**Background**

A start-up flies targets for air-defence training. It needs its first jet-powered fixed-wing drones at a customer's range this season, set up for flight testing. It expects to alter the airframe after those flights, then build 30 a year.

**Goals**

- Carry a 2 kg payload with a 100 × 90 mm footprint.
- Cruise at 250 km/h for 15 minutes with that payload.
- Pull 5 g at take-off mass.
- Take off and land on a 300 m paved strip, and survive a sink of 1.8 m/s.
- Send forward video. Control is on 2.4 GHz, telemetry on 868 MHz and video on 5.8 GHz, to suit the buyer's ground station.
- Keep the control surfaces working if any one battery fails.
- Stop the engine on a lost link, with the surfaces still live.

**Constraints**

- Dry mass: 13.5 kg.
- Assembled: no more than 2.2 m span and 2.5 m length.
- Taken apart with hand tools, the body must lie on a van floor 2.4 × 0.8 m.
- Fuel is kerosene. Flying is in dry weather only, and crews must reach batteries and electronics quickly between flights.
- Cost: €20,000 per aircraft. Tooling before first flight: €20,000 in all, and a change of shape must not write it off.
- The maker is a small aircraft workshop with mills, lathes, routers and a sheet-metal bench. Its suppliers cast, forge, mould, extrude, laminate, print, spin, weld and coat.

# The design

### What the flight asks for

I size everything at 21 kg: about 15 kg dry, 4.3 kg of fuel and the payload.

- **Cruise.** At 250 km/h the dynamic pressure is 2.95 kPa. With a guessed drag area of 0.025 m², drag is 74 N. A bought 140 N turbojet leaves room to climb.
- **Fuel.** At an assumed 0.16 kg per N·h, 74 N burns 11.8 kg/h. So 5.4 litres (4.3 kg) lasts about 22 minutes.
- **Turns.** 5 g is 1,030 N of lift. With an elliptical spread, 335 N acts outboard of each wing joint, 0.3 m out: 100 N·m.
- **Landing.** I allow 6 g on the two main legs, 620 N each, and 600 N up with 300 N of drag on the nose leg.

### Choices that shape the aircraft

| Choice | Taken | Rejected, and why |
|---|---|---|
| Shells | Sintered PA12 | Laminates are lighter, but even with the body and each wing in one piece, 12 shells need about 24 mould halves. At a guessed €1,000 each that breaks the tooling budget, and a new shape scraps them |
| Engine | Inside the aft body | In a pod on top, 140 N acts about 0.2 m above the centre of mass: 28 N·m of pitch that comes and goes with the throttle |
| Fuel | Two 2.7 litre tanks, before and behind the wing joiner | One tank, twice as long and ahead of the joiner, centres 0.24 m ahead of the dry balance point. Emptying it moves the balance 4.3 × 0.24 / 19.4 = 53 mm, 14% of the mean chord |
| Tail | Two panels in a V | Fin and tailplane make three panels to build and join |
| Wheels | Fixed, sprung | Retracts gain speed that the brief doesn't ask for, and cost mechanism and mass |

### Carrying 5 g through a nylon wing

PA12 is too soft to be the spar. A 7075 tube, 25 × 1.5 mm and 880 mm long, crosses the body in glass-fibre sleeves. Its section modulus is 614 mm³, so 100 N·m gives 163 MPa. At the middle of the body, if it carries all the lift of one side, 515 N × 0.424 m = 218 N·m gives 356 MPa; 7075-T6 yields at about 500 MPa. Beyond its end a 16 × 14 mm carbon tube takes over. The moment there is 54 N·m, or 327 MPa if the tube carries it alone. Lengthwise carbon fibre takes over 600 MPa, so the tube must be bought with its fibres mostly that way.

The printed skin, 1.5 mm on the wing, holds the shape. Ribs and five stringers keep the upper skin from buckling. A 10 mm pin in a slot sets only the wing's incidence, so it doesn't fight the joiner. One screw locks each panel.

Each tail panel hangs on a 10 mm rod. The body is solid where the rod enters, and an arch over the tailpipe ties the two sides together.

### Keeping a hot pipe inside plastic

The nozzle ends inside a bell mouth, so the jet draws bay air along with it. The inner pipe has a 71 mm bore and sits in an 85 mm outer pipe, with a 6 mm cooling gap. Fins centre it with 0.4 mm of play. At an estimated 550 °C the fins' tips move out 41.6 × 18.4e-6 × 530 = 0.41 mm. The outer pipe, at an estimated 130 °C, grows 42 × 23.8e-6 × 110 = 0.11 mm, so 0.10 mm of play is left. Rolled pipes stray by more than that, so the fins need more play before release.

The outer pipe is held in plywood frames through 3 mm of ceramic lagging. Steel half shells shroud the turbine. A varnished firewall, a bulkhead and a roof separate the rear tank from the engine.

### Moving the surfaces

An aileron at 300 km/h sees about 4.25 kPa × 0.017 m² × 62 mm × 0.3 = 1.3 N·m. I design every surface for 3 N·m. The servos peak at 2.2 N·m, on a 17 mm arm. A 24 mm horn makes 3.1 N·m on ailerons and tail, and a 28 mm horn makes 3.6 N·m on the flaps. Six equal servos keep spares simple.

The nose wheel carries 19% of the weight, 39 N. Scrubbing at half the tyre's width asks for 39 × 0.8 × 12 mm = 0.4 N·m, against 2 N·m from its servo through equal arms.

### Landing and stopping

The main forks trail on oil dampers with 51 mm of wheel travel. From 1.8 m/s the mean deceleration is 1.8² / (2 × 0.051) = 32 m/s², about 3.2 g.

The nose leg has a coil spring with a rubber buffer inside it. Its flange bears on a boss between belly and floor, boxed by two keels and a frame.

Two electromagnetic brakes of 1 N·m give 47 N at the tyres. From 90 km/h that stops 21 kg in about 140 m. A skid touches at about 10° of pitch with the legs extended, before the tailpipe does.

### Thirty sets a year with one mould

| Pieces | Material | Process and what it asks |
|---|---|---|
| Body, wings, tail, surfaces, hatch | PA12 | Sintered and painted; the body in five lengths of about 560 mm at most; holes let powder out |
| Ducts, skid, camera and aerial mounts | PA12 | Sintered and dyed |
| Frames, trays, rails | Plywood | Cut flat; firewall, middle tray and partition varnished against fuel |
| Horns | Phenolic laminate | Cut flat, pin holes drilled |
| Tanks | HDPE | Rotationally moulded: one mould makes both; foam tape takes up the spread in size |
| Joiner, wing pins, tail rods | 7075-T6 | Cut from stock |
| Knuckles, forks | 7075-T6 | Milled |
| Gear blocks, hubs, spacers | 6061-T6 | Turned |
| Leg pins | 42CrMo4 | Ground and blackened |
| Pivot pins, axles | Stainless 303 | Turned |
| Steering bushes | Phosphor bronze | Turned |
| Engine clamp, shields, inner pipe | Stainless 304 | Cut, bent, rolled; bell mouth spun |
| Outer pipe | 5052-H32 | Rolled and welded |
| Trim weight | S235 | Sawn, drilled, zinc-plated |
| Hinge wires; springs | 301 spring wire; spring steel | Bent; coiled |
| Power board | FR4 | Made to our own layout |

Engine, servos, dampers, tyres, brakes, bearings, other electronics and fuel fittings are bought.

### Power, leads and fuel

Two 2S packs feed the servo rail through separate fuses and diodes, so either can fly the aircraft. In flight, seven servos at their 2.5 A peak, 1 A for video and about 1.5 A for the 5 V supplies add up to 20 A. That is right at one pack's fuse, but the servos don't all peak together. A third pack feeds only the engine controller.

Looms run in guides on the body walls. Those to the tail wear heat sleeving and pass through glass-fibre conduits. Keyed plugs join at the wing and tail roots.

Fuel runs from the front tank to the rear one, then through air trap, pump, filter, hand valve and solenoid valves. A partition on the middle tray keeps a weeping hose from the electrics there, except the engine controller. That carries up to 20 A and could set the fuel alight, so it is bought with its own case and plugs sealed against fuel, as the pump 2 mm away leaves no room for a second case; its cooling in there has to be tested.

### Building it and getting back in

1. Slide the taped tanks into the middle section, bond on the equipped engine section, pass the body sleeve through and bond on the wing roots.
2. Bolt on the tail with its pipes. Bond on the forward section, then the nose with its tray inside.
3. Fit legs, steering, payload deck, middle tray and engine.
4. Fit packs, camera and aerials, then slide on the finished wings and tail panels.

The engine leaves through a screwed hatch, and both equipment bays stay open on top. The tanks are built in for life, but their stoppers and pickups come out.

### Verdict against the brief

Three changes needed before release aren't in the model yet: it still has the nose leg's short stroke, the pipe fins' 0.4 mm of play, and the body's 2 mm walls with their heavy ribs and collars.

- **Payload 2 kg, 100 × 90 mm:** met. The deck is 118 mm long, with 98 mm between screw heads.
- **250 km/h for 15 minutes:** to be tested. I estimate 22 minutes; drag and fuel burn are assumptions. Fixed gear and open bays cost range.
- **5 g:** to be tested. Joiner and spar hold by calculation, but the sleeves, the glue and the nylon of wing and tail need a load test. In the tail, full ruddervator with 10° of sideslip is estimated at 28 MPa in its neck, two thirds of the nylon's strength when cold. The arch there passes 10 mm from the outer pipe, so the nylon's temperature has to be measured in a ground run, and the neck thickened or shielded to suit.
- **300 m strip, 1.8 m/s sink:** missed at the nose leg; the rest is to be tested. A hard, flat three-point landing can bring the nose leg to its stop. Its share at 1.8 m/s is ½ × 4 kg × 1.8² = 6.5 J, or 650 N at the end of a plain spring's 20 mm, so before release it needs a longer stroke, with spring and buffer to match, that takes this within 600 N; the length has to be worked out, and may alter how the aircraft stands.
- **Video and radio bands:** met by the parts fitted; range to be tested.
- **One battery lost; lost link:** provided for by the layout; to be tested.
- **Dry mass 13.5 kg:** missed. The groups add up to about 15.1 kg: body 5.7, wings 2.5, tail 0.6, engine and pipe 2.1, legs 1.5, equipment 2.2, trim 0.5. That is the price of printed shells. They must shed 1.6 kg before release. Halving the body's 2 mm walls saves only about 1.2 m² × 1 mm × 1 g/cm³ = 1.2 kg, so its ribs and collars must get lighter too, and how far all these can be thinned before they buckle has to be worked out; would the buyer fly the first aircraft at 15.1 kg meanwhile?
- **Assembled size:** met, 2.00 m span against 2.2 m and 2.23 m length against 2.5 m.
- **Van floor:** met, 2.10 × 0.56 m on 2.4 × 0.8 m, with the joiner drawn out.
- **Dry weather, quick access:** met; the open bays need no tools. The telemetry radio and airspeed sensor sit just behind the front opening, so a hand has to reach in under its edge.
- **€20,000 each:** not costed; it needs quotes for the printing, the engine and the other bought parts. Flat plywood, shared servos and bought dampers serve it.
- **€20,000 of tooling:** not costed. Sintered shells serve it; the tank mould and the bell mouth's spinning cone remain to be priced. A new outer shape keeps both, as long as tanks and pipe stay as they are.
- **First aircraft this season, then 30 a year:** not shown; suppliers' lead times and the workshop's hours per aircraft have to be worked out.

Balance is estimated at 8 to 13% of the mean chord ahead of the neutral point with the trim weight in. With the 2 kg payload the weight comes out, and the margin is 11 to 15%. With packs and trim weight both out, the aircraft sits back on its skid.

design.py (build123d, millimetres) builds the pieces and their assembly, and ends with product, the parts list, where each made piece names the folder of its shop programs. Its other words: bodies: what moves as one, the first standing still; joins: how the copies of a body hold; joints: a tree, each at 0 in the pose drawn; stops: copies that meet at the end of a range; loops: pins that close a linkage; rolls: how it runs on the floor; springs: their two ends; cables: drawn only; order: each copy with the way it comes from, and how far; show: about six seconds of the product at work; along: threaded on before the wire is fixed; bends: pressed aside as the other moves; carries: the load of its use; yearly: how many are made in a year; spec: the ratings, loads, sizes and flows of such a product; drives: what moves each axis; tools: tool points with their payload; balances: it walks, flies, swims or balances. Part 1 of 4:

FILE: design.py
"""Turbojet target drone with a V-tail, in its flight-test fit: both top bays open, camera and aerials outside.

Airframe stations: x aft from the nose tip, y to the right wing, z up. STANCE stands the airframe on its wheels.
"""

import math
from bisect import bisect
from collections import namedtuple
from functools import cache

from build123d import *


sin = lambda degrees: math.sin(math.radians(degrees))
cos = lambda degrees: math.cos(math.radians(degrees))
SIDES = (1, -1)  # right, left

# ---------------------------------------------------------------- body
BODY = [  # x, half width, belly, crown, widest line, fullness above and below it
    (0, 3, 57, 63, 60, 2, 2), (40, 18, 42, 76, 58, 2, 2), (100, 35, 26, 94, 57, 2, 2), (210, 55, 5, 114, 54, 2, 2.1),
    (400, 78, -21, 141, 48, 2, 2.2), (560, 90, -35, 157, 44, 2, 2.3), (720, 98, -44, 165, 42, 2.1, 2.4),
    (900, 103, -53, 171, 45, 2.3, 2.5), (1080, 105, -59, 177, 52, 2.6, 2.6), (1240, 104, -63, 178, 56, 2.8, 2.7),
    (1400, 101, -66, 152, 38, 2.6, 2.7), (1550, 95, -67, 126, 22, 2.4, 2.6), (1700, 85, -66, 104, 13, 2.3, 2.5),
    (1870, 70, -62, 94, 10, 2.2, 2.3), (2040, 54, -46, 84, 10, 2.1, 2.1)]
BLEND = [  # wing root: y, leading edge, trailing edge, height above and below the chord, how late the crest comes
    (50, 720, 1690, 62, 42, 1.7), (85, 765, 1640, 63, 38, 1.7), (105, 828, 1612, 61, 35, 1.6), (122, 866, 1590, 54, 33, 1.5),
    (140, 895, 1562, 41, 31, 1.4), (165, 926, 1526, 31, 28, 1.25), (200, 957, 1484, 26, 25, 1.1),
    (240, 985, 1452, 23, 23, 1.03), (280, 1008, 1436, 21, 21, 1)]
RAMP = [  # hollow ahead of each intake: x, y and z of its middle, long and short radius, lean
    (930, 166, 122, 76, 60, 12), (985, 141, 126, 78, 60, 16), (1045, 127, 130, 80, 60, 19), (1140, 108, 134, 83, 60, 24),
    (1244, 84, 131, 83, 60, 28)]
DUCT = [(1240, 59, 115, 62, 29, 28), (1335, 54, 106, 52, 28, 28)]  # the same for the intake's mouth and the duct's end
FRONT_BAY = [(466, 165), (452, 135), (425, 98), (375, 69), (312, 68), (255, 88), (205, 120)]  # x and z of the edge
MID_BAY = [(1222, 190), (1185, 167), (1139, 151), (1043, 123), (957, 103), (870, 97), (800, 115), (750, 143), (705, 175)]
TAIL_CUT = [(1972, 110), (1980, 75), (2004, 42), (2021, 15), (2008, 0), (1970, -3), (1932, -5), (1910, -20), (1888, -45), (1845, -75)]
WALL, DUCT_WALL, GLUE = 2, 1.2, 0.15
FORE, MID, INTAKE, AFT, END = 560, 925, 1240, 1578, 2040  # joints between the lengths
STUB, RIB = 168, 1.5  # where the wing roots are bonded to the body, and the rib on either side of that joint
RIB_HOLES, ROOT_SPIGOTS, SPIGOT_D = [(1060, 34), (1105, 36), (1188, 40), (1355, 22)], (1015, 1315), 26  # x and diameter; spigots that set the incidence
LAP, FLANGE, SOCKET, SPIGOT, SHOULDER = 12, 3, 5, 8.5, 13  # a joint's lengths, and its depths under the skin
HATCH_FRONT, HATCH_BACK, HATCH_LOW, HATCH_R, HATCH_T, LEDGE, LEDGE_DEPTH, SEAM = 1412, 1628, 42, 35, 2.5, 11, 10, 0.3
HATCH_SCREWS = [(1417.5, 122), (1417.5, 80), (1450, 47.5), (1500, 47.5), (1550, 47.5), (1610, 53), (1622.5, 90)]  # x, z
HATCH_HOLE, HATCH_SPOT_FACE = 3.6, 6.5  # ISO 273 coarse for M3
RIM_WIDTH, RIM_LAND, RIM_THICK, RIM_HOLES, BEAD_W, BEAD_T = 10, 10, 3, 7, 6, 6  # the front bay's rim, and the bead along the middle bay
PLY, RAIL_T = 4, 6
PIPE_FRAMES = [(1700, 13), (1840, 16)]  # station, depth under the skin
LOOM_HOLE, CONDUIT_D, CONDUIT_BORE, CONDUIT_L = (25, 58), 16, 14, 160  # y and z in both pipe frames; a servo plug passes the bore
BAY_LOOM_HOLE, GROMMET, SLEEVED_LEAD, FRAME_TOP = (71, 42), 9, 5, 50  # in the engine frame
ENGINE_FRAME, TAIL_BOLTS, TAIL_LUG, TAIL_BOSS, BOSS_D = AFT - LAP - PLY, [(78, 22), (48, -44)], 16, 12, 17  # the tail is bolted on; y and z
SKID_X, SKID_L, SKID_W, SKID_H, SKID_T, SKID_SCREWS = 1795, 80, 12, 25, 4, (7, 21)  # touches at 10 degrees, before the tailpipe
DRAINS, DRAIN_D = (905, 989, 1096, 1122, 1144, 1217, 1233, 1274, 1324, 1354, 1552, 1694, 1785), 4  # ahead of each rib across the belly
TAIL_ARCH = 1930  # station
TAIL_NECK = (1900, 1950, 33, 62, -12, 12)  # solid where a tail root meets the body: its ends along the body, along the span and across it
PILOT, SMALL_PILOT, LEAD_IN = 2.3, 1.7, 0.8  # for tapping screws of 2.9 and 2.2; chamfer of a printed bore
INSERT, SMALL_INSERT = (4, 5, 8), (3, 4, 4)  # melt-in inserts: thread, outside and length

# ---------------------------------------------------------------- wings and tail
WING_Z, TAIL_Z, DIHEDRAL = -12, 55, 33
WING = ((280, 1008, 1436, 21, 0), (880, 1335, 1490, 7.6, 0))  # span station, leading and trailing edge, half thickness, rise
WING_TIP = (WING[1], (920, 1361, 1495, 6.5, 1), (950, 1392, 1503, 5.4, 4), (975, 1436, 1516, 4.2, 10), (992, 1486, 1532, 2.8, 18), (1000, 1522, 1542, 1.6, 23))
TAIL = ((112, 1846, 2057, 11, 0), (360, 2036, 2190, 8.2, 0))
TAIL_ROOT = ((25, 1690, 1950, 14, 0), (55, 1745, 1985, 14, 0), (85, 1808, 2032, 12.5, 0), TAIL[0])
TAIL_TIP = (TAIL[1], (385, 2062, 2203, 7.2, 0), (405, 2096, 2213, 5.6, 0), (418, 2138, 2219, 3.8, 0), (425, 2188, 2221, 1.6, 0))
ROOT, WING_SPLIT, TIP_DOWEL = WING[0][0], 600, 0.2  # the split, and the chord fraction of its dowel
SKIN, THIN_SKIN, EDGE = 1.5, 1.2, 0.5  # walls of the wings, and of tail and surfaces; half the trailing edge
WING_NOSE, TAIL_NOSE = 0.015, 0.03  # the solid leading edges, as chord fractions
HINGE, SPAR, WING_WEB, TAIL_WEB, WING_RIBS, TAIL_RIBS = 0.72, 0.5, 0.27, 0.2, (360, 440, 520, 600, 680, 760, 880), (270, 360)  # chord fractions; stations
JOINER_X, JOINER_D, JOINER_WALL, JOINER_HALF, JOINER_EDGE = 1150, 25, 1.5, 440, 0.8  # joiner and spars bear 6 g at take-off mass
SLEEVE_D, SLEEVE_BORE, SLEEVE_GLUE, END_PLAY = 26.6, 25.1, 0.4, 2.5  # the joiner's sleeves are bonded in wide bores with the joiner in them
STRINGERS, STRINGER_T, STRINGER_CORE = (0.13, 0.22, 0.31, 0.39, 0.585), 1.4, 0.55  # chord fractions; how much of the wing's depth they leave open
SPAR_D, SPAR_SLEEVE, SPAR_END = 16, 2.5, 756
WING_PIN_X, WING_PIN_D, WING_PIN_IN, WING_PIN_OUT, WING_LOCK, PIN_SLOT = 1280, 10, 32, 48, 18, 1.2  # the pin lies in a slot, and sets only the incidence
TAIL_ROD_X, TAIL_ROD_D, TAIL_ROD_IN, TAIL_ROD_OUT, TAIL_LOCK = -30, 10, 65, 175, 45  # x from the hinge
WING_PLUG_X, TAIL_PLUG_X, TAIL_DOWEL_X, PLUG = 1192, -66, -100, (20, 14, 12)
SLIDE, WIRE_D, LUG, LUG_R, GAP = 0.25, 2, 8, 3.2, 0.6  # play in printed bores; hinge wire; hinge lugs; gap round a surface
HINGE_BUSH_D, HINGE_BUSH_L, LUG_PLAY = 3, 6, (0.25, 0.6, 0.6)  # the first lug locates a surface
WING_WIRE, TAIL_WIRE, WIRE_LEG_AT, WIRE_LEG, WIRE_BEND, WIRE_SCREW = 616, 294, 12, 15, 5, (10, 2.2)  # a screw clamps the wire's bent end
WING_PLANE = Pos(0, 0, WING_Z)
TAIL_PLANE = Pos(0, 0, TAIL_Z) * Rot(DIHEDRAL, 0, 0)

HORN_PINS = [(3, -24), (3, -28)]  # the flaps take the outer hole
# Along the hinge: a surface's ends, lugs and horn. Then the servo's distance ahead, its arm's lean, the range (+ is down) and the horn's hole.
Control = namedtuple("Control", "name rows plane ends lugs horn ahead lean range pin")
FLAP = Control("flap", WING, WING_PLANE, (32, 326), (52, 200, 306), 225, 130, 32, (0, 40), HORN_PINS[1])
AILERON = Control("aileron", WING, WING_PLANE, (328, 604), (360, 470, 585), 395, 95, 8, (-20, 20), HORN_PINS[0])
RUDDERVATOR = Control("ruddervator", TAIL, TAIL_PLANE, (36, 282), (72, 170, 262), 50, 58, 8, (-20, 20), HORN_PINS[0])
CONTROLS = (FLAP, AILERON, RUDDERVATOR)
HORN_TAB, ARM_T, SERVO_ARM, LINK_HOLE, CLEVIS = (10, 28), 2, 17, 2.05, 22
COVER, COVER_T, COVER_HOLES = (-42, 20, -48, 12), 2, [(x, y) for x in (-38, 16) for y in (-44, 8)]  # from the servo's shaft
SERVO_LUGS, SERVO_T, SERVO_FOOT = [(-31, -14), (11.5, -14)], 15, -35.5  # mini wing servo 35.5 x 15 x 32.5

# ---------------------------------------------------------------- landing gear
PITCH, WHEEL_D, TYRE_W = 3.5, 85, 24
NOSE_LEG, MAIN_X, TRACK = (758, 0, -66), 1244, 430
PIVOT, AXLE = (-43, -34), (6, -99)  # the nose leg's, x and z from the top of its knuckle
KNUCKLE_W, KNUCKLE_H, KNUCKLE_END, FORK_W, FORK_GAP, EAR_W, BRIDGE, BRIDGE_LOW, SPUR_W = 18, 14, 11, 36, 28, 26, -41, -53, 24
PIVOT_D, AXLE_D, LEG_D, DOWEL_D, PLAY, TIGHT = 6, 6, 10, 3, 0.04, 0.02
JOURNAL_PLAY = 0.08  # pressing closes the steering bushes by about 0.03
SPRING_D, SPRING_WIRE, SPRING_COILS, SPRING_FREE, SPRING_SEAT, LEG_TRAVEL = 20, 2.2, 4, 37, 6, 20  # 20 mm at the wheel
HEEL, HEEL_R = (9, 12), 8  # the ends of the knuckle's stop face, aft of the pivot and between the fork's ears; its blend into the neck
SPRING_FITTED = -KNUCKLE_H - BRIDGE + SPRING_SEAT
PIN_END, BUFFER_D, BUFFER_L, BUFFER_STUD, BUFFER_THREAD = -20, 12, 20, 6, 7.5  # a buffer inside the spring takes the second half of the stroke
MAIN_PIVOT, MAIN_ARM, MAIN_SAG, MAIN_TRAVEL = (-80, -72), 102, 15, (-13, 17)  # pivot; the fork's length, its slope and its range
MAIN_KNUCKLE_H, MAIN_NECK, MAIN_LEG_D, MAIN_PIVOT_D, MAIN_BRIDGE = 20, 16, 12, 8, (13.5, 21)
MAIN_KNUCKLE_TOP = -0.5  # clear of its block, so that the two dowels alone set its height
DAMPER_TOP, DAMPER_ARM, DAMPER_D, DAMPER_ROD, DAMPER_SEATS = (-52, -13), 42, 15, 5, (13, 8)  # its eyes on knuckle and fork; spring seats from the eyes
MAIN_SPRING_D, MAIN_SPRING_WIRE, MAIN_SPRING_COILS, MAIN_SPRING_FREE = 23, 3, 5.5, 60
BLOCK_D, BLOCK_FLANGE, BLOCK_T, BLOCK_PCD, MAIN_BLOCK, MAIN_DOWEL = 18, 48, 4, 38, 34, 19
NOSE_BLOCK, NOSE_SEAT, BUSH_D, BUSH_L, BUSH_FLANGE, FLATS = 51, 19, 12, 8, 16, 7
FLOOR, FLOOR_Z, KEEL_Y, KEEL_T = (670, 806), -24, 25, 3  # a second floor on two keels makes a box round the nose leg
STEER_Z, STEER_ARM, STEER_SERVO_X, STEER_RANGE = NOSE_BLOCK + 3.1, 18, 830, 30
HUB_D, HUB_RIM, HUB_RECESS, BEARING_D, BEARING_W, HUB_WEB, SPACER_D = 42, 46, 36, 15, 5, 2, 8  # bearings 696
EAR_GAP, SPACER_BORE, MAIN_TOP, STEER_THREAD = KNUCKLE_W + 0.1, AXLE_D + 0.1, MAIN_BLOCK - 1, 9
BRAKE_SCREW, DISC_T, BRAKE_GAP, DRIVE_PIN_D, DRIVE_PCD = 11, 2, 0.3, 2, 26  # the coil's screw, from the axle; the disc floats on three pins
BRAKE_WAY = (-34, -25)  # where the brake's lead leaves the wing root, from the leg
FORK_LEAN = math.degrees(math.atan2(AXLE[0] - PIVOT[0], PIVOT[1] - AXLE[1]))
MAIN_AXLE = (MAIN_PIVOT[0] + MAIN_ARM * cos(MAIN_SAG), MAIN_PIVOT[1] - MAIN_ARM * sin(MAIN_SAG))
MAIN_Z = NOSE_LEG[2] + AXLE[1] - MAIN_AXLE[1] + (MAIN_X + MAIN_AXLE[0] - NOSE_LEG[0] - AXLE[0]) * sin(PITCH) / cos(PITCH)
STANCE = (Pos(0, -1100, WHEEL_D / 2 + (NOSE_LEG[0] + AXLE[0]) * sin(PITCH) - (NOSE_LEG[2] + AXLE[1]) * cos(PITCH))
          * Rot(0, 0, 90) * Rot(0, PITCH, 0))

# ---------------------------------------------------------------- engine and fuel
THRUST_Z, ENGINE_X, ENGINE_D, ENGINE_L = 5, 1378, 100, 230
BAND_X, BAND_W, BAND_T, BAND_BEND, BAND_GAP, BAND_LEAN = 1503, 30, 2, 2, 1, 8.5
BAND_FOOT, FOOT_W, BAND_SCREWS, RAIL_SCREWS = 76, 62, 16, 48
RAIL_Y, RAIL_W, RAIL_TAB, RAIL_END, RAIL_Z = 67, 22, 14, 1606, THRUST_Z - BAND_GAP - BAND_T
SHIELD_X, SHIELD_L, SHIELD_D, SHIELD_T, SHIELD_BEND, SHIELD_LEAN, SHIELD_LIP = 1550, 62, 108, 0.5, 1, 3, 60.5  # shrouds turbine and nozzle
SHIELD_ROOM, RAIL_RELIEF = 4, (1542, 62)  # air between the shield and the frame; where the rails step back from it
NOZZLE_GAP = 25  # from the nozzle, which ends inside the bell mouth, to the pipe
PIPE_X, PIPE_END, PIPE_D, PIPE_T, OUTER_X, OUTER_D = ENGINE_X + ENGINE_L + NOZZLE_GAP, 2095, 72, 0.5, 1645, 85
EJECTOR, TAB_T, LAGGING_T, LAGGING_W = 20, 1, 3, 20  # the inner pipe ends so far short, and the jet draws air between the two
PIPE_FINS, FIN_COUNT, FIN_L, FIN_PLAY = (1702, 2030), 4, 24, 0.4
INNER_L, OUTER_L, TAB_Z = PIPE_END - EJECTOR - PIPE_X, PIPE_END - OUTER_X, RAIL_Z + SHIELD_T + TAB_T / 2
BELL_L, BELL_R, BELL_FLAT, BELL_BEND, BELL_HOLE = 27, 49, 37, 1.5, 70
TAB_X, TAB_SCREW, TAB_EDGE, TAB_END = 1589, (1597, 70), 75, 1660
TANK_L, TANK_W, TANK_H, TANK_BILGE, TANK_R, TANK_END_R, TANK_WALL = 190, 180, 100, 68, 20, 10, 2.5  # 2.7 litres each
TANK_PLAY, TAPES, TAPE_W = 2, (58, 165), 12  # room for the moulding to stray and swell, taken up by foam tape at these places along it
PAD, PAD_SQUEEZED = (24, 40, 10), 8.5  # two foam pads press each tank against its stop
FRONT_TANK, REAR_TANK = (MID + PLY + PAD_SQUEEZED, 0, 8), (JOINER_X + (SLEEVE_D + SLEEVE_GLUE) / 2 + WALL, 0, -1)
NECK_AT, NECK_D, NECK_H = (26, -20), 22, 8  # on the tank's roof, above the fuel and under the open bay
FIREWALL, TANK_STOP, ROOF_T = REAR_TANK[0] + TANK_L + PAD_SQUEEZED, FRONT_TANK[0] + TANK_L, 1.5
VENT, FILLER_AT, FILLER_D = (892, 32), (885, 65), 10  # x and y in the belly; x and z on the left flank
NIPPLE, HOSE_D, HOSE_BORE = 6, 4, 2.5
TANK_HOSE_D, TANK_HOSE_BORE = 6, 4  # from the vent through both tanks to the air trap

# ---------------------------------------------------------------- equipment
NOSE_TRAY, NOSE_TRAY_Z, NOSE_TRAY_SCREWS = (195, 530), 22, [(250, 26), (425, 40)]
TRIM_X, TRIM, TRIM_SCREWS = 197, (50, 40, 30), [(240, 10), (240, -10)]  # the trim weight
DECK, DECK_Z, DECK_SCREWS, DECK_STRAPS, DECK_HALF, DECK_STRAP_W = (785, 903), 2, [(795, 52), (880, 52)], (820, 856), 51, 20  # payload deck
MID_TRAY, MID_TRAY_Z, MID_TRAY_SCREWS = (940, 1156), 68, [(1040, 62), (TANK_STOP + 4, 36)]
PARTITION_Y, PARTITION_H, PARTITION_TABS, PARTITION_TAB = 0, 20, (1005, 1065, 1145), 14  # fuel and the engine controller lie left of it, the other electrics right
PACK_X, PACK_L, PACK_H, RADIO_PACK, ENGINE_PACK, STRAPS, STRAP_W = 256, 145, 48, 21, 25, (312, 372), 16
BOARD_AT, BOARD, BOARD_HOLES, BOARD_LIFT = (942, 4), (92, 64, 1.6), [(x, y) for x in (4, 88) for y in (4, 60)], 5
BOARD_SOCKETS = {"pack 1": (7, 23), "pack 2": (7, 41), "switch": (34, 9), "autopilot": (86.5, 32), "brakes": (74, 5.5), "video": (58, 5.5)}
SERVO_SOCKETS = [(28 + 8 * k, 55) for k in range(7)]
TRAP_AT, PUMP_AT, FILTER_AT, VALVE_AT, SWITCH_AT = (1000, -48), (1049, -40), (1042, -14), (1092, -14), (1061, 58)  # on the middle tray
ECU_AT, AUTOPILOT_AT, RECEIVER_AT, RADIO_AT, AIRSPEED_AT, FUSE_X = (1101, -39), (1081, 25), (1145, 22), (496, 20), (484, -32), 438
STATIC_PORT, STATIC_TEE_AT = (524, 52), (516, -12)  # a port in either flank, x and z
PUMP_D, INLINE_D, TRAP_D, TRAP_H, TRAP_FOOT, TRAP_PICKUP, TIE_W = 22, 12, 44, 40, 20, 18, 4
TIES = [(1049, PUMP_AT[1], PUMP_D), (1063, PUMP_AT[1], PUMP_D), (1031, FILTER_AT[1], INLINE_D), (1084, VALVE_AT[1], INLINE_D)]
CAMERA_PAD, CAMERA_AT, MOUNT_L, MOUNT_W, MOUNT_T, MOUNT_SCREWS, MOUNT_HOLE = Pos(92, 0, 96) * Rot(0, -11, 0), (12, 0, 16), 98, 30, 3, (30, 93), 74
SADDLE, SADDLE_T, SPLAY, SMA = [(104, 77), (170, 90), (170, 130), (104, 130)], 1.6, 34, 6.5  # SMA: panel hole of the aerial sockets
ROD_AERIAL, ROD_LEANS, FOOT_L = (960, 104, 72), (0, 29), 12
MAST_FOOT, MAST_L, MAST_T, MAST_LEAN, MAST_SCREWS = Pos(1277, 0, 177) * Rot(0, 5, 0), 102, 4.5, 9, [(-4, -11), (-4, 11)]
COMPASS = Pos(398, -76, 89) * Rot(0, -15, 0)


# ================================================================ shapes that several pieces share
def steps(a, b, count):
    return [a + (b - a) * k / count for k in range(count + 1)]


def along(rows, x):
    """The row at x, on curves that pass through the rows and never overshoot them."""
    k = min(max(bisect([r[0] for r in rows], x) - 1, 0), len(rows) - 2)
    rate = lambda j, i: (rows[j + 1][i] - rows[j][i]) / (rows[j + 1][0] - rows[j][0])

    def slope(j, i):
        p, q = rate(max(j - 1, 0), i), rate(min(j, len(rows) - 2), i)
        return 2 * p * q / (p + q) if p * q > 0 else 0

    h = rows[k + 1][0] - rows[k][0]
    t = (x - rows[k][0]) / h
    return (x, *((1 + 2 * t) * (1 - t) ** 2 * rows[k][i] + t * (1 - t) ** 2 * h * slope(k, i)
                 + t * t * (3 - 2 * t) * rows[k + 1][i] + t * t * (t - 1) * h * slope(k + 1, i) for i in range(1, len(rows[0]))))


def block(x0, x1, y0=-1100, y1=1100, z0=-400, z1=400):
    return Solid.make_box(x1 - x0, y1 - y0, z1 - z0, Plane((x0, y0, z0)))


def rod(a, b, d):
    return Solid.make_cylinder(d / 2, (Vector(b) - Vector(a)).length, Plane(a, z_dir=Vector(b) - Vector(a)))


def post(x, y, z0, z1, d):
    return rod((x, y, z0), (x, y, z1), d)


def both(*shapes):
    return [s for shape in shapes for s in (shape, shape.mirror(Plane.XZ))]


def cut(*shapes):
    """Takes the shapes out of the part that is being built."""
    if shapes:
        add(shapes, mode=Mode.SUBTRACT)


def flip(place):
    """The place on the left side, for a piece that is symmetric about its own XZ plane."""
    plane, other = Plane(place), lambda v: Vector(v.X, -v.Y, v.Z)
    return Plane(other(plane.origin), other(plane.x_dir), other(plane.z_dir)).location


def pairs(*places):
    return [p for place in places for p in (place, flip(place))]


def mirrored(part):
    with BuildPart() as piece:
        add(part)
        mirror(about=Plane.XZ, mode=Mode.REPLACE)
    return piece.part


def ring(x, inset=0):
    """The body's outline at station x, so far under the skin, drawn flat: right along X, up along Y."""
    _, half, belly, crown, mid, above, below = along(BODY, x)
    points = []
    for a in steps(-90, 90, 12):
        n, high = (above, crown - mid) if a > 0 else (below, mid - belly)
        r = (abs(cos(a)) ** n + abs(sin(a)) ** n) ** (-1 / n)
        points.append(((half - inset) * r * cos(a), mid + (high - inset) * r * sin(a)))
    pace = (half - inset) * math.pi / 12
    return Face(Wire([Edge.make_spline([Vector(s * y, z) for y, z in points[::s]], [Vector(s * pace, 0), Vector(-s * pace, 0)],
                                       parameters=list(range(13)), scale=False) for s in SIDES]))


def prism(face, x0, x1):
    return Solid.extrude(Plane.YZ.offset(x0) * face, (x1 - x0, 0, 0))


@cache
def hull(x0, x1, inset=0):
    """The body between two stations, so far under the skin."""
    return Solid.make_loft([Plane.YZ.offset(x) * ring(x, inset).outer_wire() for x in steps(x0, x1, round((x1 - x0) / 40))])


def on_skin(x, z, inset=0):
    """A place on the upper right skin, with its Z pointing out."""
    def point(x, z):
        _, half, _, crown, mid, n, _ = along(BODY, x)
        return Vector(x, (half - inset) * (1 - ((z - mid) / (crown - mid - inset)) ** n) ** (1 / n), z)

    aft = point(x + 0.1, z) - point(x, z)
    return Plane(point(x, z), aft, (point(x, z + 0.1) - point(x, z)).cross(aft)).location


def edge_of(points, grow=0):
    """A bay's edge in side view, moved so far into the skin."""
    line = Edge.make_spline([Vector(x, 0, z) for x, z in points])
    return Edge.make_spline([line @ t + (line % t).cross(Vector(0, grow, 0)) for t in steps(0, 1, 14)]) if grow else line


def side_cut(edge, away):
    """All that lies beyond an edge in side view, right across the body."""
    corners = [edge @ 1, edge @ 1 + away, edge @ 0 + away, edge @ 0]
    return Solid.extrude(Pos(0, -150, 0) * Face(Wire([edge, *Wire.make_polygon(corners, close=False).edges()])), (0, 300, 0))


def bay(points, grow=0):
    return side_cut(edge_of(points, grow), Vector(0, 0, 100))


def hatch_zone(grow):
    zone = block(HATCH_FRONT - grow, HATCH_BACK + grow, -150, 150, HATCH_LOW - grow, 250)
    return zone.fillet(HATCH_R + grow, zone.edges().filter_by(Axis.Y).group_by(Axis.Z)[0])


def ovals(rows, stations, grow=0):
    sections = [along(rows, x) for x in stations]
    return Solid.make_loft([Wire([Edge.make_ellipse(a + grow, b + grow, Plane((x, y, z), (0, -cos(lean), -sin(lean)), (1, 0, 0)).rotated((90, 0, 0)))])
                            for x, y, z, a, b, lean in sections])


def tank_face(grow=0, z=0):
    face = Face.make_rect(TANK_W + 2 * grow, TANK_H + 2 * grow, Plane((0, z, 0)))
    face = face.fillet_2d(TANK_BILGE + grow, face.vertices().group_by(Axis.Y)[0])
    return face.fillet_2d(TANK_R + grow, face.vertices().group_by(Axis.Y)[-1])


def fullness(f):
    """A NACA four-digit section's thickness at the chord fraction f; 1 at its crest."""
    return 2.969 * math.sqrt(f) - 1.26 * f - 3.516 * f ** 2 + 2.843 * f ** 3 - 1.036 * f ** 4


def foil(y, front, back, up, down, late=1, rise=0, wall=0, start=0, to=1.0):
    """A section of wing or tail; with a wall, the room inside it between the chord fractions 'start' and 'to'."""
    spots = [start + (to - start) * t * t for t in steps(0, 1, 8)]
    upper, lower = ([Vector(front + f * (back - front), y, rise + way * (high * fullness(f ** late) + EDGE * f - wall)) for f in spots[1:]]
                    for high, way in ((up, 1), (down, -1)))
    points = [*upper[::-1], Vector(front + start * (back - front), y, rise), *lower]
    return Wire([Edge.make_spline(points, parameters=list(range(len(points)))), Edge.make_line(points[-1], points[0])])


def panel(rows, stations=None, **room):
    rows = [along(rows, y) for y in stations] if stations else rows
    return Solid.make_loft([foil(y, front, back, half, half, rise=rise, **room) for y, front, back, half, rise in rows])


def blend(end=ROOT, **room):
    return WING_PLANE * Solid.make_loft([foil(*along(BLEND, y), **room) for y in steps(BLEND[0][0], end, 14)])


@cache
def skin():
    """The whole body as one solid: hull, wing roots and tail roots."""
    body = hull(0, END).cut(side_cut(edge_of(TAIL_CUT), Vector(300, 0, 0)))
    return body.fuse(*both(blend(), TAIL_PLANE * panel(TAIL_ROOT)))


def chord_point(rows, y, f):
    _, front, back, _, _ = along(rows, y)
    return Vector(front + f * (back - front), y, 0)


def sweep_of(rows):
    way = chord_point(rows, rows[1][0], HINGE) - chord_point(rows, rows[0][0], HINGE)
    return math.degrees(math.atan2(way.X, way.Y))


def hinge_frame(rows):
    """Y along the hinge from the panel's root, X aft."""
    return Pos(chord_point(rows, rows[0][0], HINGE)) * Rot(0, 0, -sweep_of(rows))


def depth(rows, x, v):
    """Half the panel's thickness at x and v of the hinge frame."""
    point = (hinge_frame(rows) * Pos(x, v)).position
    _, front, back, half, _ = along(rows, point.Y)
    f = (point.X - front) / (back - front)
    return half * fullness(f) + EDGE * f


def tail_root(x):
    """Where a line x aft of the tail's hinge crosses the panel's root, with Y along the hinge."""
    return hinge_frame(TAIL) * Pos(x, x * sin(sweep_of(TAIL)) / cos(sweep_of(TAIL)))


def cover_frame(control):
    """Under the servo's shaft, on the seat of its cover, in the hinge frame."""
    seat = min(depth(control.rows, x - control.ahead, y + control.horn) for x in COVER[:2] for y in COVER[2:]) - 0.6
    return Pos(-control.ahead, control.horn, -seat)


def on_circle(d, count=4, first=45):
    return [(d / 2 * cos(first + 360 * k / count), d / 2 * sin(first + 360 * k / count)) for k in range(count)]


NOSE_GEAR, MAIN_GEAR = Pos(NOSE_LEG), Pos(MAIN_X, TRACK / 2, MAIN_Z)
STEER_SERVO = Pos(STEER_SERVO_X, 0, NOSE_LEG[2] + STEER_Z)
STEER_LUGS, STEER_LUG_Z = [(10 + x, y) for x in (-24, 24) for y in (-5, 5)], -13  # standard servo, holes 48 x 10
WING_PLUG, WING_PIN, TAIL_PLUG, TAIL_ROD = Pos(WING_PLUG_X, ROOT), Pos(WING_PIN_X, ROOT), tail_root(TAIL_PLUG_X), tail_root(TAIL_ROD_X)
WING_LOCK_Z, TAIL_LOCK_Z = -13, -7  # under the heads of the locking screws
MAIN_FORK = Pos(MAIN_PIVOT[0], 0, MAIN_PIVOT[1]) * Rot(0, MAIN_SAG, 0)  # on its leg, with X from the pivot to the axle
SKID = Pos(SKID_X, 0, along(BODY, SKID_X)[2]) * Rot(0, -1.5, 0)
FILLER, STATIC_PORTS = flip(on_skin(*FILLER_AT)), pairs(on_skin(*STATIC_PORT))
HATCH_SPOTS = pairs(*(on_skin(x, z) * Pos(0, 0, -0.5) for x, z in HATCH_SCREWS))
HATCH_INSERTS = [place * Pos(0, 0, -HATCH_T) for place in HATCH_SPOTS]


def plug_room(grow, reach):
    return block(-PLUG[0] / 2 - grow, PLUG[0] / 2 + grow, -reach, reach, -PLUG[2] / 2 - grow, PLUG[2] / 2 + grow)


def slot_bore(d, slot, y0, y1):
    """Along Y, and longer by 'slot' along X."""
    with BuildSketch() as section:
        SlotOverall(d + slot, d)
    return Solid.extrude(Plane.XZ.offset(-y0) * section.face(), (0, y1 - y0, 0))


def mouth(at, way, d):
    """The lead-in of a bore that begins there and runs that way."""
    return Solid.make_cone(d / 2 + LEAD_IN + 0.5, d / 2 - 0.1, LEAD_IN + 0.6, Plane(Vector(at) - Vector(way) * 0.5, z_dir=way))


def wing_fittings():
    """Sleeves and bores that cross the wing's root, in the wing's plane."""
    pin = lambda d, more: WING_PIN * rod((0, -WING_PIN_IN - more, 0), (0, WING_PIN_OUT + more, 0), d)
    return ([pin(WING_PIN_D + 6, 3), WING_PLUG * plug_room(2, PLUG[1] - 2)], [pin(WING_PIN_D + SLIDE, 0.5), WING_PLUG * plug_room(GLUE, PLUG[1] + 1)])


def joiner_room(wall):
    end = JOINER_HALF + END_PLAY + wall
    return rod((JOINER_X, -end, 0), (JOINER_X, end, 0), SLEEVE_D + SLEEVE_GLUE + 2 * wall)


def tail_fittings():
    """Sleeves and bores that cross the tail panel's root, in its plane."""
    seat = TAIL_ROD * block(-TAIL_ROD_D / 2 - 2, TAIL_ROD_D / 2 + 2, -TAIL_ROD_IN - 3, TAIL_ROD_OUT + 3, -20, 20)
    bore = TAIL_ROD * rod((0, -TAIL_ROD_IN - 0.5, 0), (0, TAIL_ROD_OUT + 0.5, 0), TAIL_ROD_D + SLIDE)
    dowel = lambda d, more: tail_root(TAIL_DOWEL_X) * rod((0, -15 - more, 0), (0, 15 + more, 0), d)
    return [seat, dowel(9, 3), TAIL_PLUG * plug_room(1.5, PLUG[1] - 2)], [bore, dowel(5 + SLIDE, 0.3), TAIL_PLUG * plug_room(GLUE, PLUG[1] + 1)]


def add_spigot(x, way):
    """A lap that enters the next length of the body, with a shoulder for the frame inside it."""
    add(prism(ring(x, SOCKET + GLUE), *sorted((x, x + way * LAP))))
    cut(prism(ring(x, SPIGOT), *sorted((x, x + way * (LAP + 1)))), prism(ring(x, SHOULDER), x - FLANGE - 1, x + FLANGE + 1))


def collar(x, way):
    """The thicker wall behind a spigot."""
    return prism(ring(x, -5), *sorted((x, x - way * LAP))).cut(prism(ring(x, SPIGOT), x - LAP - 1, x + LAP + 1))


def loom_guides(x):
    """A slotted rib on either wall, which keeps the looms out of the payload's way."""
    layer = lambda outer, inner, low, high, t: prism(ring(x, outer), x - t, x + t).cut(prism(ring(x, inner), x - 9, x + 9), block(0, END, z1=low), block(0, END, z0=high))
    return layer(-1, 31, 54, 113, 1.5).cut(layer(8, 28, 58, 109, 3))


@cache
def root_room():
    return blend(ROOT - FLANGE, wall=WALL, start=0.02, to=0.94)


def rib_holes(x0=0, x1=END):
    return [rod((x, STUB - RIB - 1, WING_Z), (x, STUB + RIB + 1, WING_Z), d) for x, d in RIB_HOLES if x0 < x < x1]


def root_seat(x, wall):
    """In the body, for a wing root's spigot: tight in height, free along the chord."""
    return Pos(x, STUB, WING_Z) * slot_bore(SPIGOT_D + 2 * (GLUE + wall), PIN_SLOT, -LAP - (0 if wall else 1), 1)


def drains(x0, x1):
    return [post(x, 0, along(BODY, x)[2] - 1, along(BODY, x)[2] + WALL + 1, DRAIN_D) for x in DRAINS if x0 < x < x1]


def bead(inner):
    """Stiffens the middle bay's edge; 'inner' is the room that it leaves."""
    return bay(MID_BAY, BEAD_W).cut(inner)


def tail_bolts(x0, x1, d, out=0):
    """Round the four bolts of the tail's joint, or so much nearer the skin."""
    spots = [Vector(0, y, z) + Vector(0, y, z - THRUST_Z).normalized() * out for y, z in TAIL_BOLTS]
    return both(*(rod(at + (x0, 0, 0), at + (x1, 0, 0), d) for at in spots))


def tank_room(tank, x0, x1, grow=0):
    return prism(tank_face(TANK_PLAY + grow, tank[2]), x0, x1)


def cradle(x, tank, top, thick=3):
    return prism(ring(x, -1), x - thick / 2, x + thick / 2).cut(block(x - 9, x + 9, z0=top), tank_room(tank, x - 9, x + 9))


def hatch_ledge():
    return hatch_zone(6).cut(hull(1360, 1680, LEDGE_DEPTH))


def cut_hatch_opening(x0, x1):
    thread_d, outside, length = SMALL_INSERT
    cut(hatch_zone(0).cut(hull(1360, 1680, HATCH_T + 0.05)), hatch_zone(-LEDGE))
    cut(*(seat * post(0, 0, -length, 2, outside).fuse(post(0, 0, -10, 0, thread_d + 0.3)) for seat in HATCH_INSERTS if x0 < seat.position.X < x1))


# ================================================================ body
def make_nose_section():
    with BuildPart() as room:
        add(hull(40, 600, WALL))
        cut(block(FORE - LAP, 610))
        for x, y in NOSE_TRAY_SCREWS:
            cut(block(x - 1.5, x + 1.5, z1=NOSE_TRAY_Z - 1), *both(post(x, y, -50, NOSE_TRAY_Z, 8)))
        cut(block(TRIM_X + 5, TRIM_X + 8, z1=NOSE_TRAY_Z), *(post(x, y, -50, NOSE_TRAY_Z, 11) for x, y in TRIM_SCREWS))
        cut(*(CAMERA_PAD * post(x, 0, -13, 5, 8) for x in MOUNT_SCREWS), *(port * post(0, 0, -WALL - NIPPLE, 0, HOSE_D) for port in STATIC_PORTS))
    with BuildPart() as piece:
        add(skin())
        add(block(-1, FORE), mode=Mode.INTERSECT)
        add(COMPASS * block(0, 40, 0, 14, -12, 0))  # pad for the satellite receiver
        cut(room.part, prism(ring(FORE, SOCKET), FORE - LAP - 1, FORE + 1), bay(FRONT_BAY))
        cut(rod((-1, 0, BODY[0][4]), (45, 0, BODY[0][4]), 4 + GLUE))  # pitot tube
        cut(*(CAMERA_PAD * post(x, 0, -14, 1, PILOT) for x in MOUNT_SCREWS), CAMERA_PAD * post(MOUNT_HOLE, 0, -9, 1, 7))
        cut(*(post(x, s * y, NOSE_TRAY_Z - 10, NOSE_TRAY_Z + 1, PILOT) for x, y in NOSE_TRAY_SCREWS for s in SIDES))
        cut(*(post(x, y, NOSE_TRAY_Z - INSERT[2], NOSE_TRAY_Z + 1, INSERT[1]) for x, y in TRIM_SCREWS), *(port * post(0, 0, -12, 1, 2) for port in STATIC_PORTS))
    return piece.part


def make_bay_rim():
    holes = edge_of(FRONT_BAY, -RIM_WIDTH / 2)
    with BuildPart() as piece:
        add(hull(160, 520, WALL + GLUE))
        add(bay(FRONT_BAY, RIM_LAND), mode=Mode.INTERSECT)
        cut(hull(120, 560, WALL + GLUE + RIM_THICK), bay(FRONT_BAY, -RIM_WIDTH))
        for spot in pairs(*(on_skin((holes @ t).X, (holes @ t).Z, WALL) for t in steps(0.14, 0.83, RIM_HOLES - 1))):
            cut(spot * post(0, 0, -5, 2, 3))
    return piece.part


def make_forward_section():
    """The nose leg's flange bears up against a boss that joins the belly to the floor; keels and a frame spread its load."""
    seat, (leg_x, _, leg_z) = NOSE_SEAT + 1 + BLOCK_T, NOSE_LEG
    with BuildPart() as room:
        add(hull(520, 960, WALL))
        cut(block(510, FORE + FLANGE), block(MID - FLANGE, 970), collar(FORE, -1), collar(MID, 1), bead(hull(680, 1000, BEAD_T)))
        cut(post(leg_x, 0, leg_z, FLOOR_Z, BLOCK_FLANGE + 7), block(*FLOOR, z0=FLOOR_Z - WALL - 0.5, z1=FLOOR_Z - 0.5))
        cut(*both(block(FORE, MID, KEEL_Y - KEEL_T / 2, KEEL_Y + KEEL_T / 2, z1=FLOOR_Z - 1).cut(rod((STEER_SERVO_X + 20, 0, -34), (STEER_SERVO_X + 20, 50, -34), 14))))
        cut(block(leg_x - 2, leg_x + 2, z1=56).cut(prism(ring(leg_x, 20), leg_x - 9, leg_x + 9).cut(block(0, END, z1=FLOOR_Z - 1))), loom_guides(leg_x))
        cut(*(STEER_SERVO * block(x - 3.5, x + 3.5, -10, 10, -60, STEER_LUG_Z) for x, _ in STEER_LUGS[::2]))
        for x, y in DECK_SCREWS:
            cut(*both(post(x, y, -60, DECK_Z, 8), block(x - 1, x + 1, y, 110, FLOOR_Z - 1 if x < FLOOR[1] else -60, DECK_Z - 1)))
    with BuildPart() as piece:
        add(skin())
        add(block(FORE, MID), mode=Mode.INTERSECT)
        add(FILLER * post(0, 0, -WALL - 1, 0.5, FILLER_D + 8))
        cut(room.part)
        add_spigot(FORE, -1)
        add_spigot(MID, 1)
        cut(bay(MID_BAY), post(*VENT, -70, -40, TANK_HOSE_D), FILLER * post(0, 0, -9, 1, FILLER_D + GLUE), *drains(FORE, MID))
        cut(NOSE_GEAR * post(0, 0, 0, seat, BLOCK_FLANGE + 0.5), NOSE_GEAR * post(0, 0, 0, NOSE_BLOCK, BLOCK_D + SLIDE), NOSE_GEAR * mouth((0, 0, seat), (0, 0, 1), BLOCK_D + SLIDE))
        cut(*(NOSE_GEAR * post(x, y, 0, NOSE_BLOCK, 4.5) for x, y in on_circle(BLOCK_PCD)))
        cut(*(STEER_SERVO * post(x, y, STEER_LUG_Z - 9, STEER_LUG_Z + 1, PILOT) for x, y in STEER_LUGS))
        cut(*(post(x, s * y, DECK_Z - 10, DECK_Z + 1, PILOT) for x, y in DECK_SCREWS for s in SIDES))
    return piece.part


def make_middle_section():
    stations, (foot_x, foot_y, foot_z) = steps(RAMP[0][0], RAMP[-1][0], 6), ROD_AERIAL
    with BuildPart() as room:
        add(hull(880, 1280, WALL))
        add(both(root_room()))
        add(block(MID + WALL, INTAKE - WALL, RIB - STUB, STUB - RIB), mode=Mode.INTERSECT)
        cut(*both(ovals(RAMP, stations, WALL + 0.3)), prism(ring(MID, -1), MID - 1, MID + LAP))
        cut(bead(hull(900, 1260, BEAD_T).cut(*both(ovals(RAMP, stations, BEAD_T)))))
        cut(WING_PLANE * joiner_room(WALL), block(JOINER_X - 1.5, JOINER_X + 1.5, z1=WING_Z), *both(block(JOINER_X - 1.5, JOINER_X + 1.5, 112, STUB)))
        cut(*(cradle(FRONT_TANK[0] + x, FRONT_TANK, MID_TRAY_Z - 1) for x in TAPES), cradle(REAR_TANK[0] + TAPES[0], REAR_TANK, 56))
        cut(prism(ring(TANK_STOP, -1), TANK_STOP, TANK_STOP + FLANGE).cut(block(0, END, z0=MID_TRAY_Z - 1), prism(tank_face(-16, FRONT_TANK[2]), 0, END)))
        cut(*(block(x - 4, x + 4, z0=FRONT_TANK[2] + TANK_H / 2 + TANK_PLAY, z1=MID_TRAY_Z) for x, _ in MID_TRAY_SCREWS))
        cut(*both(rod((foot_x, foot_y - 10, foot_z), (foot_x, foot_y + 5, foot_z), 14), root_seat(ROOT_SPIGOTS[0], WALL)))
    with BuildPart() as piece:
        add(skin())
        add(block(MID, INTAKE, -STUB, STUB), mode=Mode.INTERSECT)
        add(both(rod((foot_x, foot_y - 6, foot_z), ROD_AERIAL, 20)))
        cut(*both(ovals(RAMP, stations)), room.part, bay(MID_BAY), prism(ring(MID, SOCKET), MID - 1, MID + LAP + 0.1))
        add(tank_room(REAR_TANK, INTAKE, INTAKE + LAP, WALL))
        cut(tank_room(REAR_TANK, INTAKE - 5, INTAKE + LAP + 1), block(INTAKE - 5, INTAKE + 1, -20, 20, 60, 90))
        cut(block(REAR_TANK[0], INTAKE + LAP + 1, NECK_AT[1] - 16, NECK_AT[1] + 16, 40, 61))  # passes the rear tank's neck
        cut(WING_PLANE * joiner_room(0), *both(*rib_holes(MID, INTAKE), root_seat(ROOT_SPIGOTS[0], 0), rod((foot_x, foot_y - 8, foot_z), (foot_x, foot_y + 5, foot_z), 8 + GLUE)))
        cut(*(post(x, s * y, MID_TRAY_Z - 7, MID_TRAY_Z + 1, SMALL_PILOT) for x, y in MID_TRAY_SCREWS for s in SIDES), *drains(MID, INTAKE))
    return piece.part


def make_engine_section():
    """A roof, a bulkhead and the firewall shut the rear tank off from the engine bay."""
    roof = REAR_TANK[2] + TANK_H / 2 + TANK_PLAY + WALL + GLUE
    with BuildPart() as room:
        add(hull(1200, 1600, WALL))
        add(both(root_room()))
        add(block(INTAKE + WALL, AFT - WALL, RIB - STUB, STUB - RIB), mode=Mode.INTERSECT)
        cut(tank_room(REAR_TANK, INTAKE, INTAKE + LAP, 2 * WALL + 0.5), prism(ring(AFT, -1), ENGINE_FRAME, AFT + 1), hatch_ledge())
        cut(block(INTAKE, FIREWALL + PLY + FLANGE, z0=roof, z1=roof + ROOF_T), cradle(REAR_TANK[0] + TAPES[1], REAR_TANK, roof + 1))
        cut(*(block(x - t / 2, x + t / 2, z1=roof + 1).cut(tank_room(REAR_TANK, x - 9, x + 9)) for x, t in ((WING_PIN_X, 3), (FIREWALL + PLY / 2, WALL))))
        cut(tank_room(REAR_TANK, FIREWALL - 2, FIREWALL + PLY + FLANGE, WALL + 0.5).cut(tank_room(REAR_TANK, FIREWALL - 3, FIREWALL + PLY)))
        cut(*both(ovals(DUCT, (INTAKE - 1, INTAKE + 8), 1.5), root_seat(ROOT_SPIGOTS[1], WALL)), MAST_FOOT * block(-8, 0, -15, 15, -9, 5))
        cut(prism(ring(AFT, -3), ENGINE_FRAME - FLANGE, ENGINE_FRAME + 1).cut(prism(ring(AFT, SHOULDER - 3), 0, END)))
        cut(*tail_bolts(ENGINE_FRAME - TAIL_LUG, ENGINE_FRAME + 1, BOSS_D), *tail_bolts(ENGINE_FRAME - TAIL_LUG + 1, ENGINE_FRAME + 1, BOSS_D + 3, 9))
    with BuildPart() as piece:
        add(skin())
        add(block(INTAKE, AFT, -STUB, STUB), mode=Mode.INTERSECT)
        add(MAST_FOOT * block(-11, 9, -15, 15, -4, 0))
        cut(room.part, MAST_FOOT * block(-11.2, 9.2, -15.2, 15.2, 0, 5), prism(ring(AFT, SOCKET), ENGINE_FRAME, AFT + 1))
        cut(tank_room(REAR_TANK, INTAKE - 1, INTAKE + LAP + 0.1, WALL + GLUE - 0.01), block(INTAKE - 1, INTAKE + 9, -20, 20, 60, 90))
        cut(prism(tank_face(-6, REAR_TANK[2]), FIREWALL, FIREWALL + 10), *both(ovals(DUCT, (INTAKE - 2, INTAKE + 10), GLUE), *rib_holes(INTAKE), root_seat(ROOT_SPIGOTS[1], 0)))
        cut(*(MAST_FOOT * post(x, y, -10, 1, PILOT) for x, y in MAST_SCREWS), MAST_FOOT * post(0, 0, -11, 1, 5))
        cut(*tail_bolts(ENGINE_FRAME - TAIL_LUG - 1, AFT, 4.5), *tail_bolts(ENGINE_FRAME - TAIL_LUG - 9, ENGINE_FRAME - TAIL_LUG, 10), *drains(INTAKE, AFT))
        cut_hatch_opening(INTAKE, AFT)
    return piece.part


@cache
def make_right_wing_root():
    """Bridges the middle and engine sections, and carries a main leg and the wing's fittings."""
    sleeves, (_, plug) = wing_fittings()
    pin, (_, insert_d, insert_l) = WING_PLANE * WING_PIN, INSERT
    lock = pin * Pos(0, -WING_LOCK)
    with BuildPart() as room:
        add(root_room())
        cut(block(0, END, 0, STUB + RIB), WING_PLANE * joiner_room(WALL), *(block(x - 1.5, x + 1.5) for x in (JOINER_X, WING_PIN_X)))
        cut(*(WING_PLANE * sleeve for sleeve in sleeves), lock * post(0, 0, -40, 40, 14))
        cut(MAIN_GEAR * post(0, 0, -5, 10, BLOCK_FLANGE + 5), MAIN_GEAR * post(0, 0, 0, 70, BLOCK_D + 8), *(MAIN_GEAR * post(x, y, 0, 18, 11) for x, y in on_circle(BLOCK_PCD)))
        cut(MAIN_GEAR * block(JOINER_X - MAIN_X, WING_PIN_X - MAIN_X, -2, 2, -5, 70))
    with BuildPart() as piece:
        add(blend())
        cut(block(0, END, 0, STUB))
        add(MAIN_GEAR * post(0, 0, BLOCK_T, 9, BLOCK_FLANGE + 4))
        for x in ROOT_SPIGOTS:
            spigot = rod((x, STUB - LAP + 2, WING_Z), (x, STUB + 1, WING_Z), SPIGOT_D)
            add(spigot.chamfer(LEAD_IN, None, spigot.edges().sort_by(Axis.Y)[:1]))
        cut(room.part, WING_PLANE * joiner_room(0), WING_PLANE * plug, *rib_holes())
        cut(*(rod((x, STUB - LAP, WING_Z), (x, STUB + RIB + 1, WING_Z), SPIGOT_D - 2 * WALL - 1) for x in ROOT_SPIGOTS))
        cut(pin * slot_bore(WING_PIN_D + SLIDE, PIN_SLOT, -WING_PIN_IN - 0.5, 1), pin * mouth((0, 0, 0), (0, -1, 0), WING_PIN_D + SLIDE))
        cut(lock * post(0, 0, -40, 9, 5.5), lock * post(0, 0, -40, WING_LOCK_Z, 9.5))
        cut(MAIN_GEAR * post(0, 0, -10, BLOCK_T, BLOCK_FLANGE + 0.5), MAIN_GEAR * post(0, 0, 0, MAIN_BLOCK + 1, BLOCK_D + SLIDE), MAIN_GEAR * mouth((0, 0, BLOCK_T), (0, 0, 1), BLOCK_D + SLIDE),
            *(MAIN_GEAR * post(x, y, 0, BLOCK_T + insert_l + 2, insert_d) for x, y in on_circle(BLOCK_PCD)))
        cut(MAIN_GEAR * post(*BRAKE_WAY, -10, 12, 5), WING_PLANE * Pos(WING_PLUG_X - 9, TRACK / 2) * rod((0, -3, 0), (0, 3, 0), 22))  # ways for cables and powder
    return piece.part


def make_left_wing_root():
    return mirrored(make_right_wing_root())

def make_tail_section():
    sleeves, bores = tail_fittings()
    lock = TAIL_PLANE * TAIL_ROD * Pos(0, -TAIL_LOCK)
    with BuildPart() as room:
        add(hull(1560, 2080, WALL))
        add(both(TAIL_PLANE * panel(TAIL_ROOT, steps(TAIL_ROOT[0][0] + 2, TAIL[0][0] - FLANGE, 3), wall=WALL, start=0.02, to=0.8)))
        cut(block(1550, AFT + FLANGE), collar(AFT, -1), hatch_ledge(), *(prism(ring(x, -3), x, x + PLY + 2) for x, _ in PIPE_FRAMES))
        cut(*both(*(TAIL_PLANE * sleeve for sleeve in sleeves)))
        cut(*both(TAIL_PLANE * block(*TAIL_NECK)))  # carries each rod's seat through to the arch
        cut(block(TAIL_ARCH - 1.5, TAIL_ARCH + 1.5, z0=25).cut(rod((AFT, 0, THRUST_Z), (END, 0, THRUST_Z), OUTER_D + 20)))  # ties the two tail rods together
        cut(SKID * block(0, SKID_SCREWS[-1] + 7, -5, 5, -5, 12))
    with BuildPart() as piece:
        add(skin())
        add(block(AFT, END + 200), mode=Mode.INTERSECT)
        cut(room.part)
        add_spigot(AFT, -1)
        add(tail_bolts(AFT - LAP, AFT - LAP + TAIL_BOSS + 6, BOSS_D))
        with BuildSketch(Plane.YZ.offset(AFT - LAP + TAIL_BOSS)), Locations(*((s * y, z) for y, z in TAIL_BOLTS for s in SIDES)):
            RegularPolygon(3.6, 6, major_radius=False)  # keeps an M4 nut from turning
        extrude(amount=7, mode=Mode.SUBTRACT)
        cut(*tail_bolts(AFT - LAP - 1, AFT + LAP, 4.5), *drains(AFT, END),
            SKID * block(-0.2, SKID_L, -SKID_W / 2 - 0.2, SKID_W / 2 + 0.2, -5, 0.5), *(SKID * post(x, 0, 0, 11, PILOT) for x in SKID_SCREWS),
            *both(*(TAIL_PLANE * bore for bore in bores), lock * post(0, 0, -20, 6.5, 3.4), lock * post(0, 0, -20, TAIL_LOCK_Z, 6.5)))
        cut(*(prism(ring(x, inset - GLUE), x - 1, x + PLY).fuse(prism(ring(x, inset + 5), x, x + PLY + 3)) for x, inset in PIPE_FRAMES),
            *both(TAIL_PLANE * rod((TAIL_ARCH - 4, 88, 0), (TAIL_ARCH + 35, 88, 0), 5)))  # the frames' seats, and ways out for the powder
        cut_hatch_opening(AFT, END)
    return piece.part


def make_engine_hatch():
    with BuildPart() as piece:
        add(hull(1360, 1680))
        add(hatch_zone(-SEAM), mode=Mode.INTERSECT)
        cut(hull(1320, 1720, HATCH_T))
        for spot in HATCH_SPOTS:
            cut(spot * post(0, 0, -4, 1, HATCH_HOLE), spot * post(0, 0, 0, 2, HATCH_SPOT_FACE))
    return piece.part


def make_tail_skid():
    """Wears in place of the tailpipe. Its heel lies just behind the rear pipe frame."""
    ramp = SKID_SCREWS[-1] + 7
    with BuildPart() as piece:
        with BuildSketch(Plane.XZ) as side:
            Polygon((0, 0.5), (0, 0.5 - SKID_T), (ramp, 0.5 - SKID_T), (SKID_L - 14, -SKID_H), (SKID_L, -SKID_H), (SKID_L - 10, 0.5), align=None)
            fillet(side.vertices().group_by(Axis.Y)[0], 4)
        extrude(amount=SKID_W / 2, both=True)
        cut(*(post(x, 0, -SKID_T, 1, 3.2) for x in SKID_SCREWS))
    return piece.part


def make_right_duct():
    with BuildPart() as piece:
        add(ovals(DUCT, (DUCT[0][0], DUCT[1][0])))
        cut(ovals(DUCT, (DUCT[0][0] - 1, DUCT[1][0] + 1), -DUCT_WALL))
    return piece.part


def make_left_duct():
    return mirrored(make_right_duct())


# ================================================================ wings and tail
def surface_body(control, ends, wall=0):
    """A control surface in its hinge frame: a round nose and straight flanks. With a wall, the room inside it."""
    (y0, _, back0, _, _), (y1, _, back1, _, _) = control.rows
    slope, sweep, sections = (back1 - back0) / (y1 - y0), sweep_of(control.rows), []
    for v in ends:
        r = depth(control.rows, 0, v)
        chord = (back0 - chord_point(control.rows, y0, HINGE).X + v * (slope * cos(sweep) - sin(sweep))) / (cos(sweep) + slope * sin(sweep))
        chord, r = chord * (1 - wall / (r - EDGE)), r - wall
        flanks = Wire.make_polygon([(0, v, r), (chord, v, EDGE), (chord, v, -EDGE), (0, v, -r)], close=False)
        sections.append(Wire([*flanks.edges(), Edge.make_three_point_arc((0, v, -r), (-r, v, 0), (0, v, r))]))
    return Solid.make_loft(sections)


def bushes(control):
    """The middles of the two bushes by the horn, in the lug and in the surface. Bonded with the wire in them, they keep the free play under 0.5 degrees."""
    v, play = min(zip(control.lugs, LUG_PLAY), key=lambda lug: abs(lug[0] - control.horn))
    return v, v - LUG / 2 - play - HINGE_BUSH_L / 2


def bush_seat(v, length):
    return rod((0, v - length / 2, 0), (0, v + length / 2, 0), HINGE_BUSH_D + GLUE)


def control_surface(control):
    start, end = control.ends
    with BuildPart() as room:
        add(surface_body(control, (start + 2, end - 2), THIN_SKIN))
        cut(*(block(-20, 7, v - LUG - HINGE_BUSH_L, v + LUG) for v in control.lugs), block(7, HORN_TAB[1] + 2, control.horn - 3.5, control.horn + 3.5))
    with BuildPart() as piece:
        add(surface_body(control, control.ends))
        cut(room.part, rod((0, start - 1, 0), (0, end + 1, 0), WIRE_D + 0.2), bush_seat(bushes(control)[1], HINGE_BUSH_L + 0.4))
        for v, play in zip(control.lugs, LUG_PLAY):
            cut(block(-20, LUG_R + 0.8, v - LUG / 2 - play, v + LUG / 2 + play))
        cut(*(rod((12, v - 3, 0), (12, v + 3, 0), 4.2) for v in control.ends))  # lets the powder out
        cut(block(HORN_TAB[0] - 0.1, HORN_TAB[1] + 0.1, control.horn - ARM_T / 2 - 0.1, control.horn + ARM_T / 2 + 0.1, -20, 1))
    return piece.part


def wire_recess():
    """In a panel's root, for the hinge wire's bent end and the screw that clamps it."""
    r, floor, (x, z) = WIRE_D / 2 + 0.2, WIRE_LEG_AT + WIRE_D / 2, WIRE_SCREW
    return [block(-r, WIRE_LEG + 0.5, -5, floor, -r, r), block(-r, WIRE_BEND, 0, WIRE_LEG_AT + WIRE_BEND, -r, r),
            rod((x, -5, z), (x, floor, z), 4.8), rod((x, 0, z), (x, floor + 9, z), SMALL_PILOT)]


def fitted_panel(rows, tip, ribs, controls, wall, nose, wire, sleeves, bores, cable_ways):
    """A hollow wing or tail panel with ribs, servo bays, and the cove and lugs for its surfaces."""
    frame, root = hinge_frame(rows), rows[0][0]
    bays = [frame * cover_frame(control) for control in controls]
    servos = [place * block(COVER[0] + 3, COVER[1] - 3, COVER[2] + 4, COVER[3] - 4, -10, SERVO_T + 0.5) for place in bays]
    with BuildPart() as room:
        add(panel(rows, (root - 1, rows[1][0] - 1), wall=wall, start=nose, to=HINGE - 0.06))
        add(panel(tip, steps(tip[0][0] - 1, tip[2][0], 3), wall=wall, start=nose, to=HINGE - 0.06))
        for y in (root, *ribs):
            holes = [(chord_point(rows, y, f), Vector(0, 4, 0), size * along(rows, y)[3]) for f, size in cable_ways]
            inboard, outboard = (2.5, 2.5) if y in (root, JOINER_HALF, WING_SPLIT) else (1.2, 0.5)
            cut(block(0, 2400, y - inboard, y + outboard).cut(*(rod(p - way, p + way, max(d, 4)) for p, way, d in holes), *servos))
        cut(*sleeves)
        for place in bays:
            cut(place * block(COVER[0] - 2, COVER[1] + 2, COVER[2] - 2, COVER[3] + 2, -10, 2), *(place * post(x, y, 0, 50, 6) for x, y in COVER_HOLES))
    ends = (controls[0].ends[0] - GAP, controls[-1].ends[1] + GAP)
    radii = [depth(rows, 0, v) for v in ends]
    with BuildPart() as cove:
        add(Solid.make_loft([Wire.make_circle(r + GAP, Plane((0, v, 0), (1, 0, 0), (0, 1, 0))) for v, r in zip(ends, radii)]))
        add(Solid.make_loft([Wire.make_polygon([(-0.72 * r, v, -30), (160, v, -30), (160, v, 30), (-0.72 * r, v, 30)]) for v, r in zip(ends, radii)]))
        for v in (v for control in controls for v in control.lugs):
            cut(rod((0, v - LUG / 2, 0), (0, v + LUG / 2, 0), 2 * LUG_R), block(-20, 0, v - LUG / 2, v + LUG / 2, -2.6, 2.6))
    with BuildPart() as piece:
        add(panel(rows))
        add(panel(tip))
        cut(room.part, frame * cove.part, frame * rod((0, -5, 0), (0, wire + 0.3, 0), WIRE_D + 0.2), *bores)
        cut(*(frame * recess for recess in wire_recess()), *(frame * bush_seat(bushes(control)[0], LUG + 1) for control in controls))
        for place in bays:
            cut(place * block(COVER[0] - SEAM, COVER[1] + SEAM, COVER[2] - SEAM, COVER[3] + SEAM, -10, 0),
                place * block(COVER[0] + 4.5, COVER[1] - 4.5, COVER[2] + 7.5, COVER[3] - 7.5, -1, 3), *(place * post(x, y, -1, 6, SMALL_PILOT) for x, y in COVER_HOLES))
    return piece.part
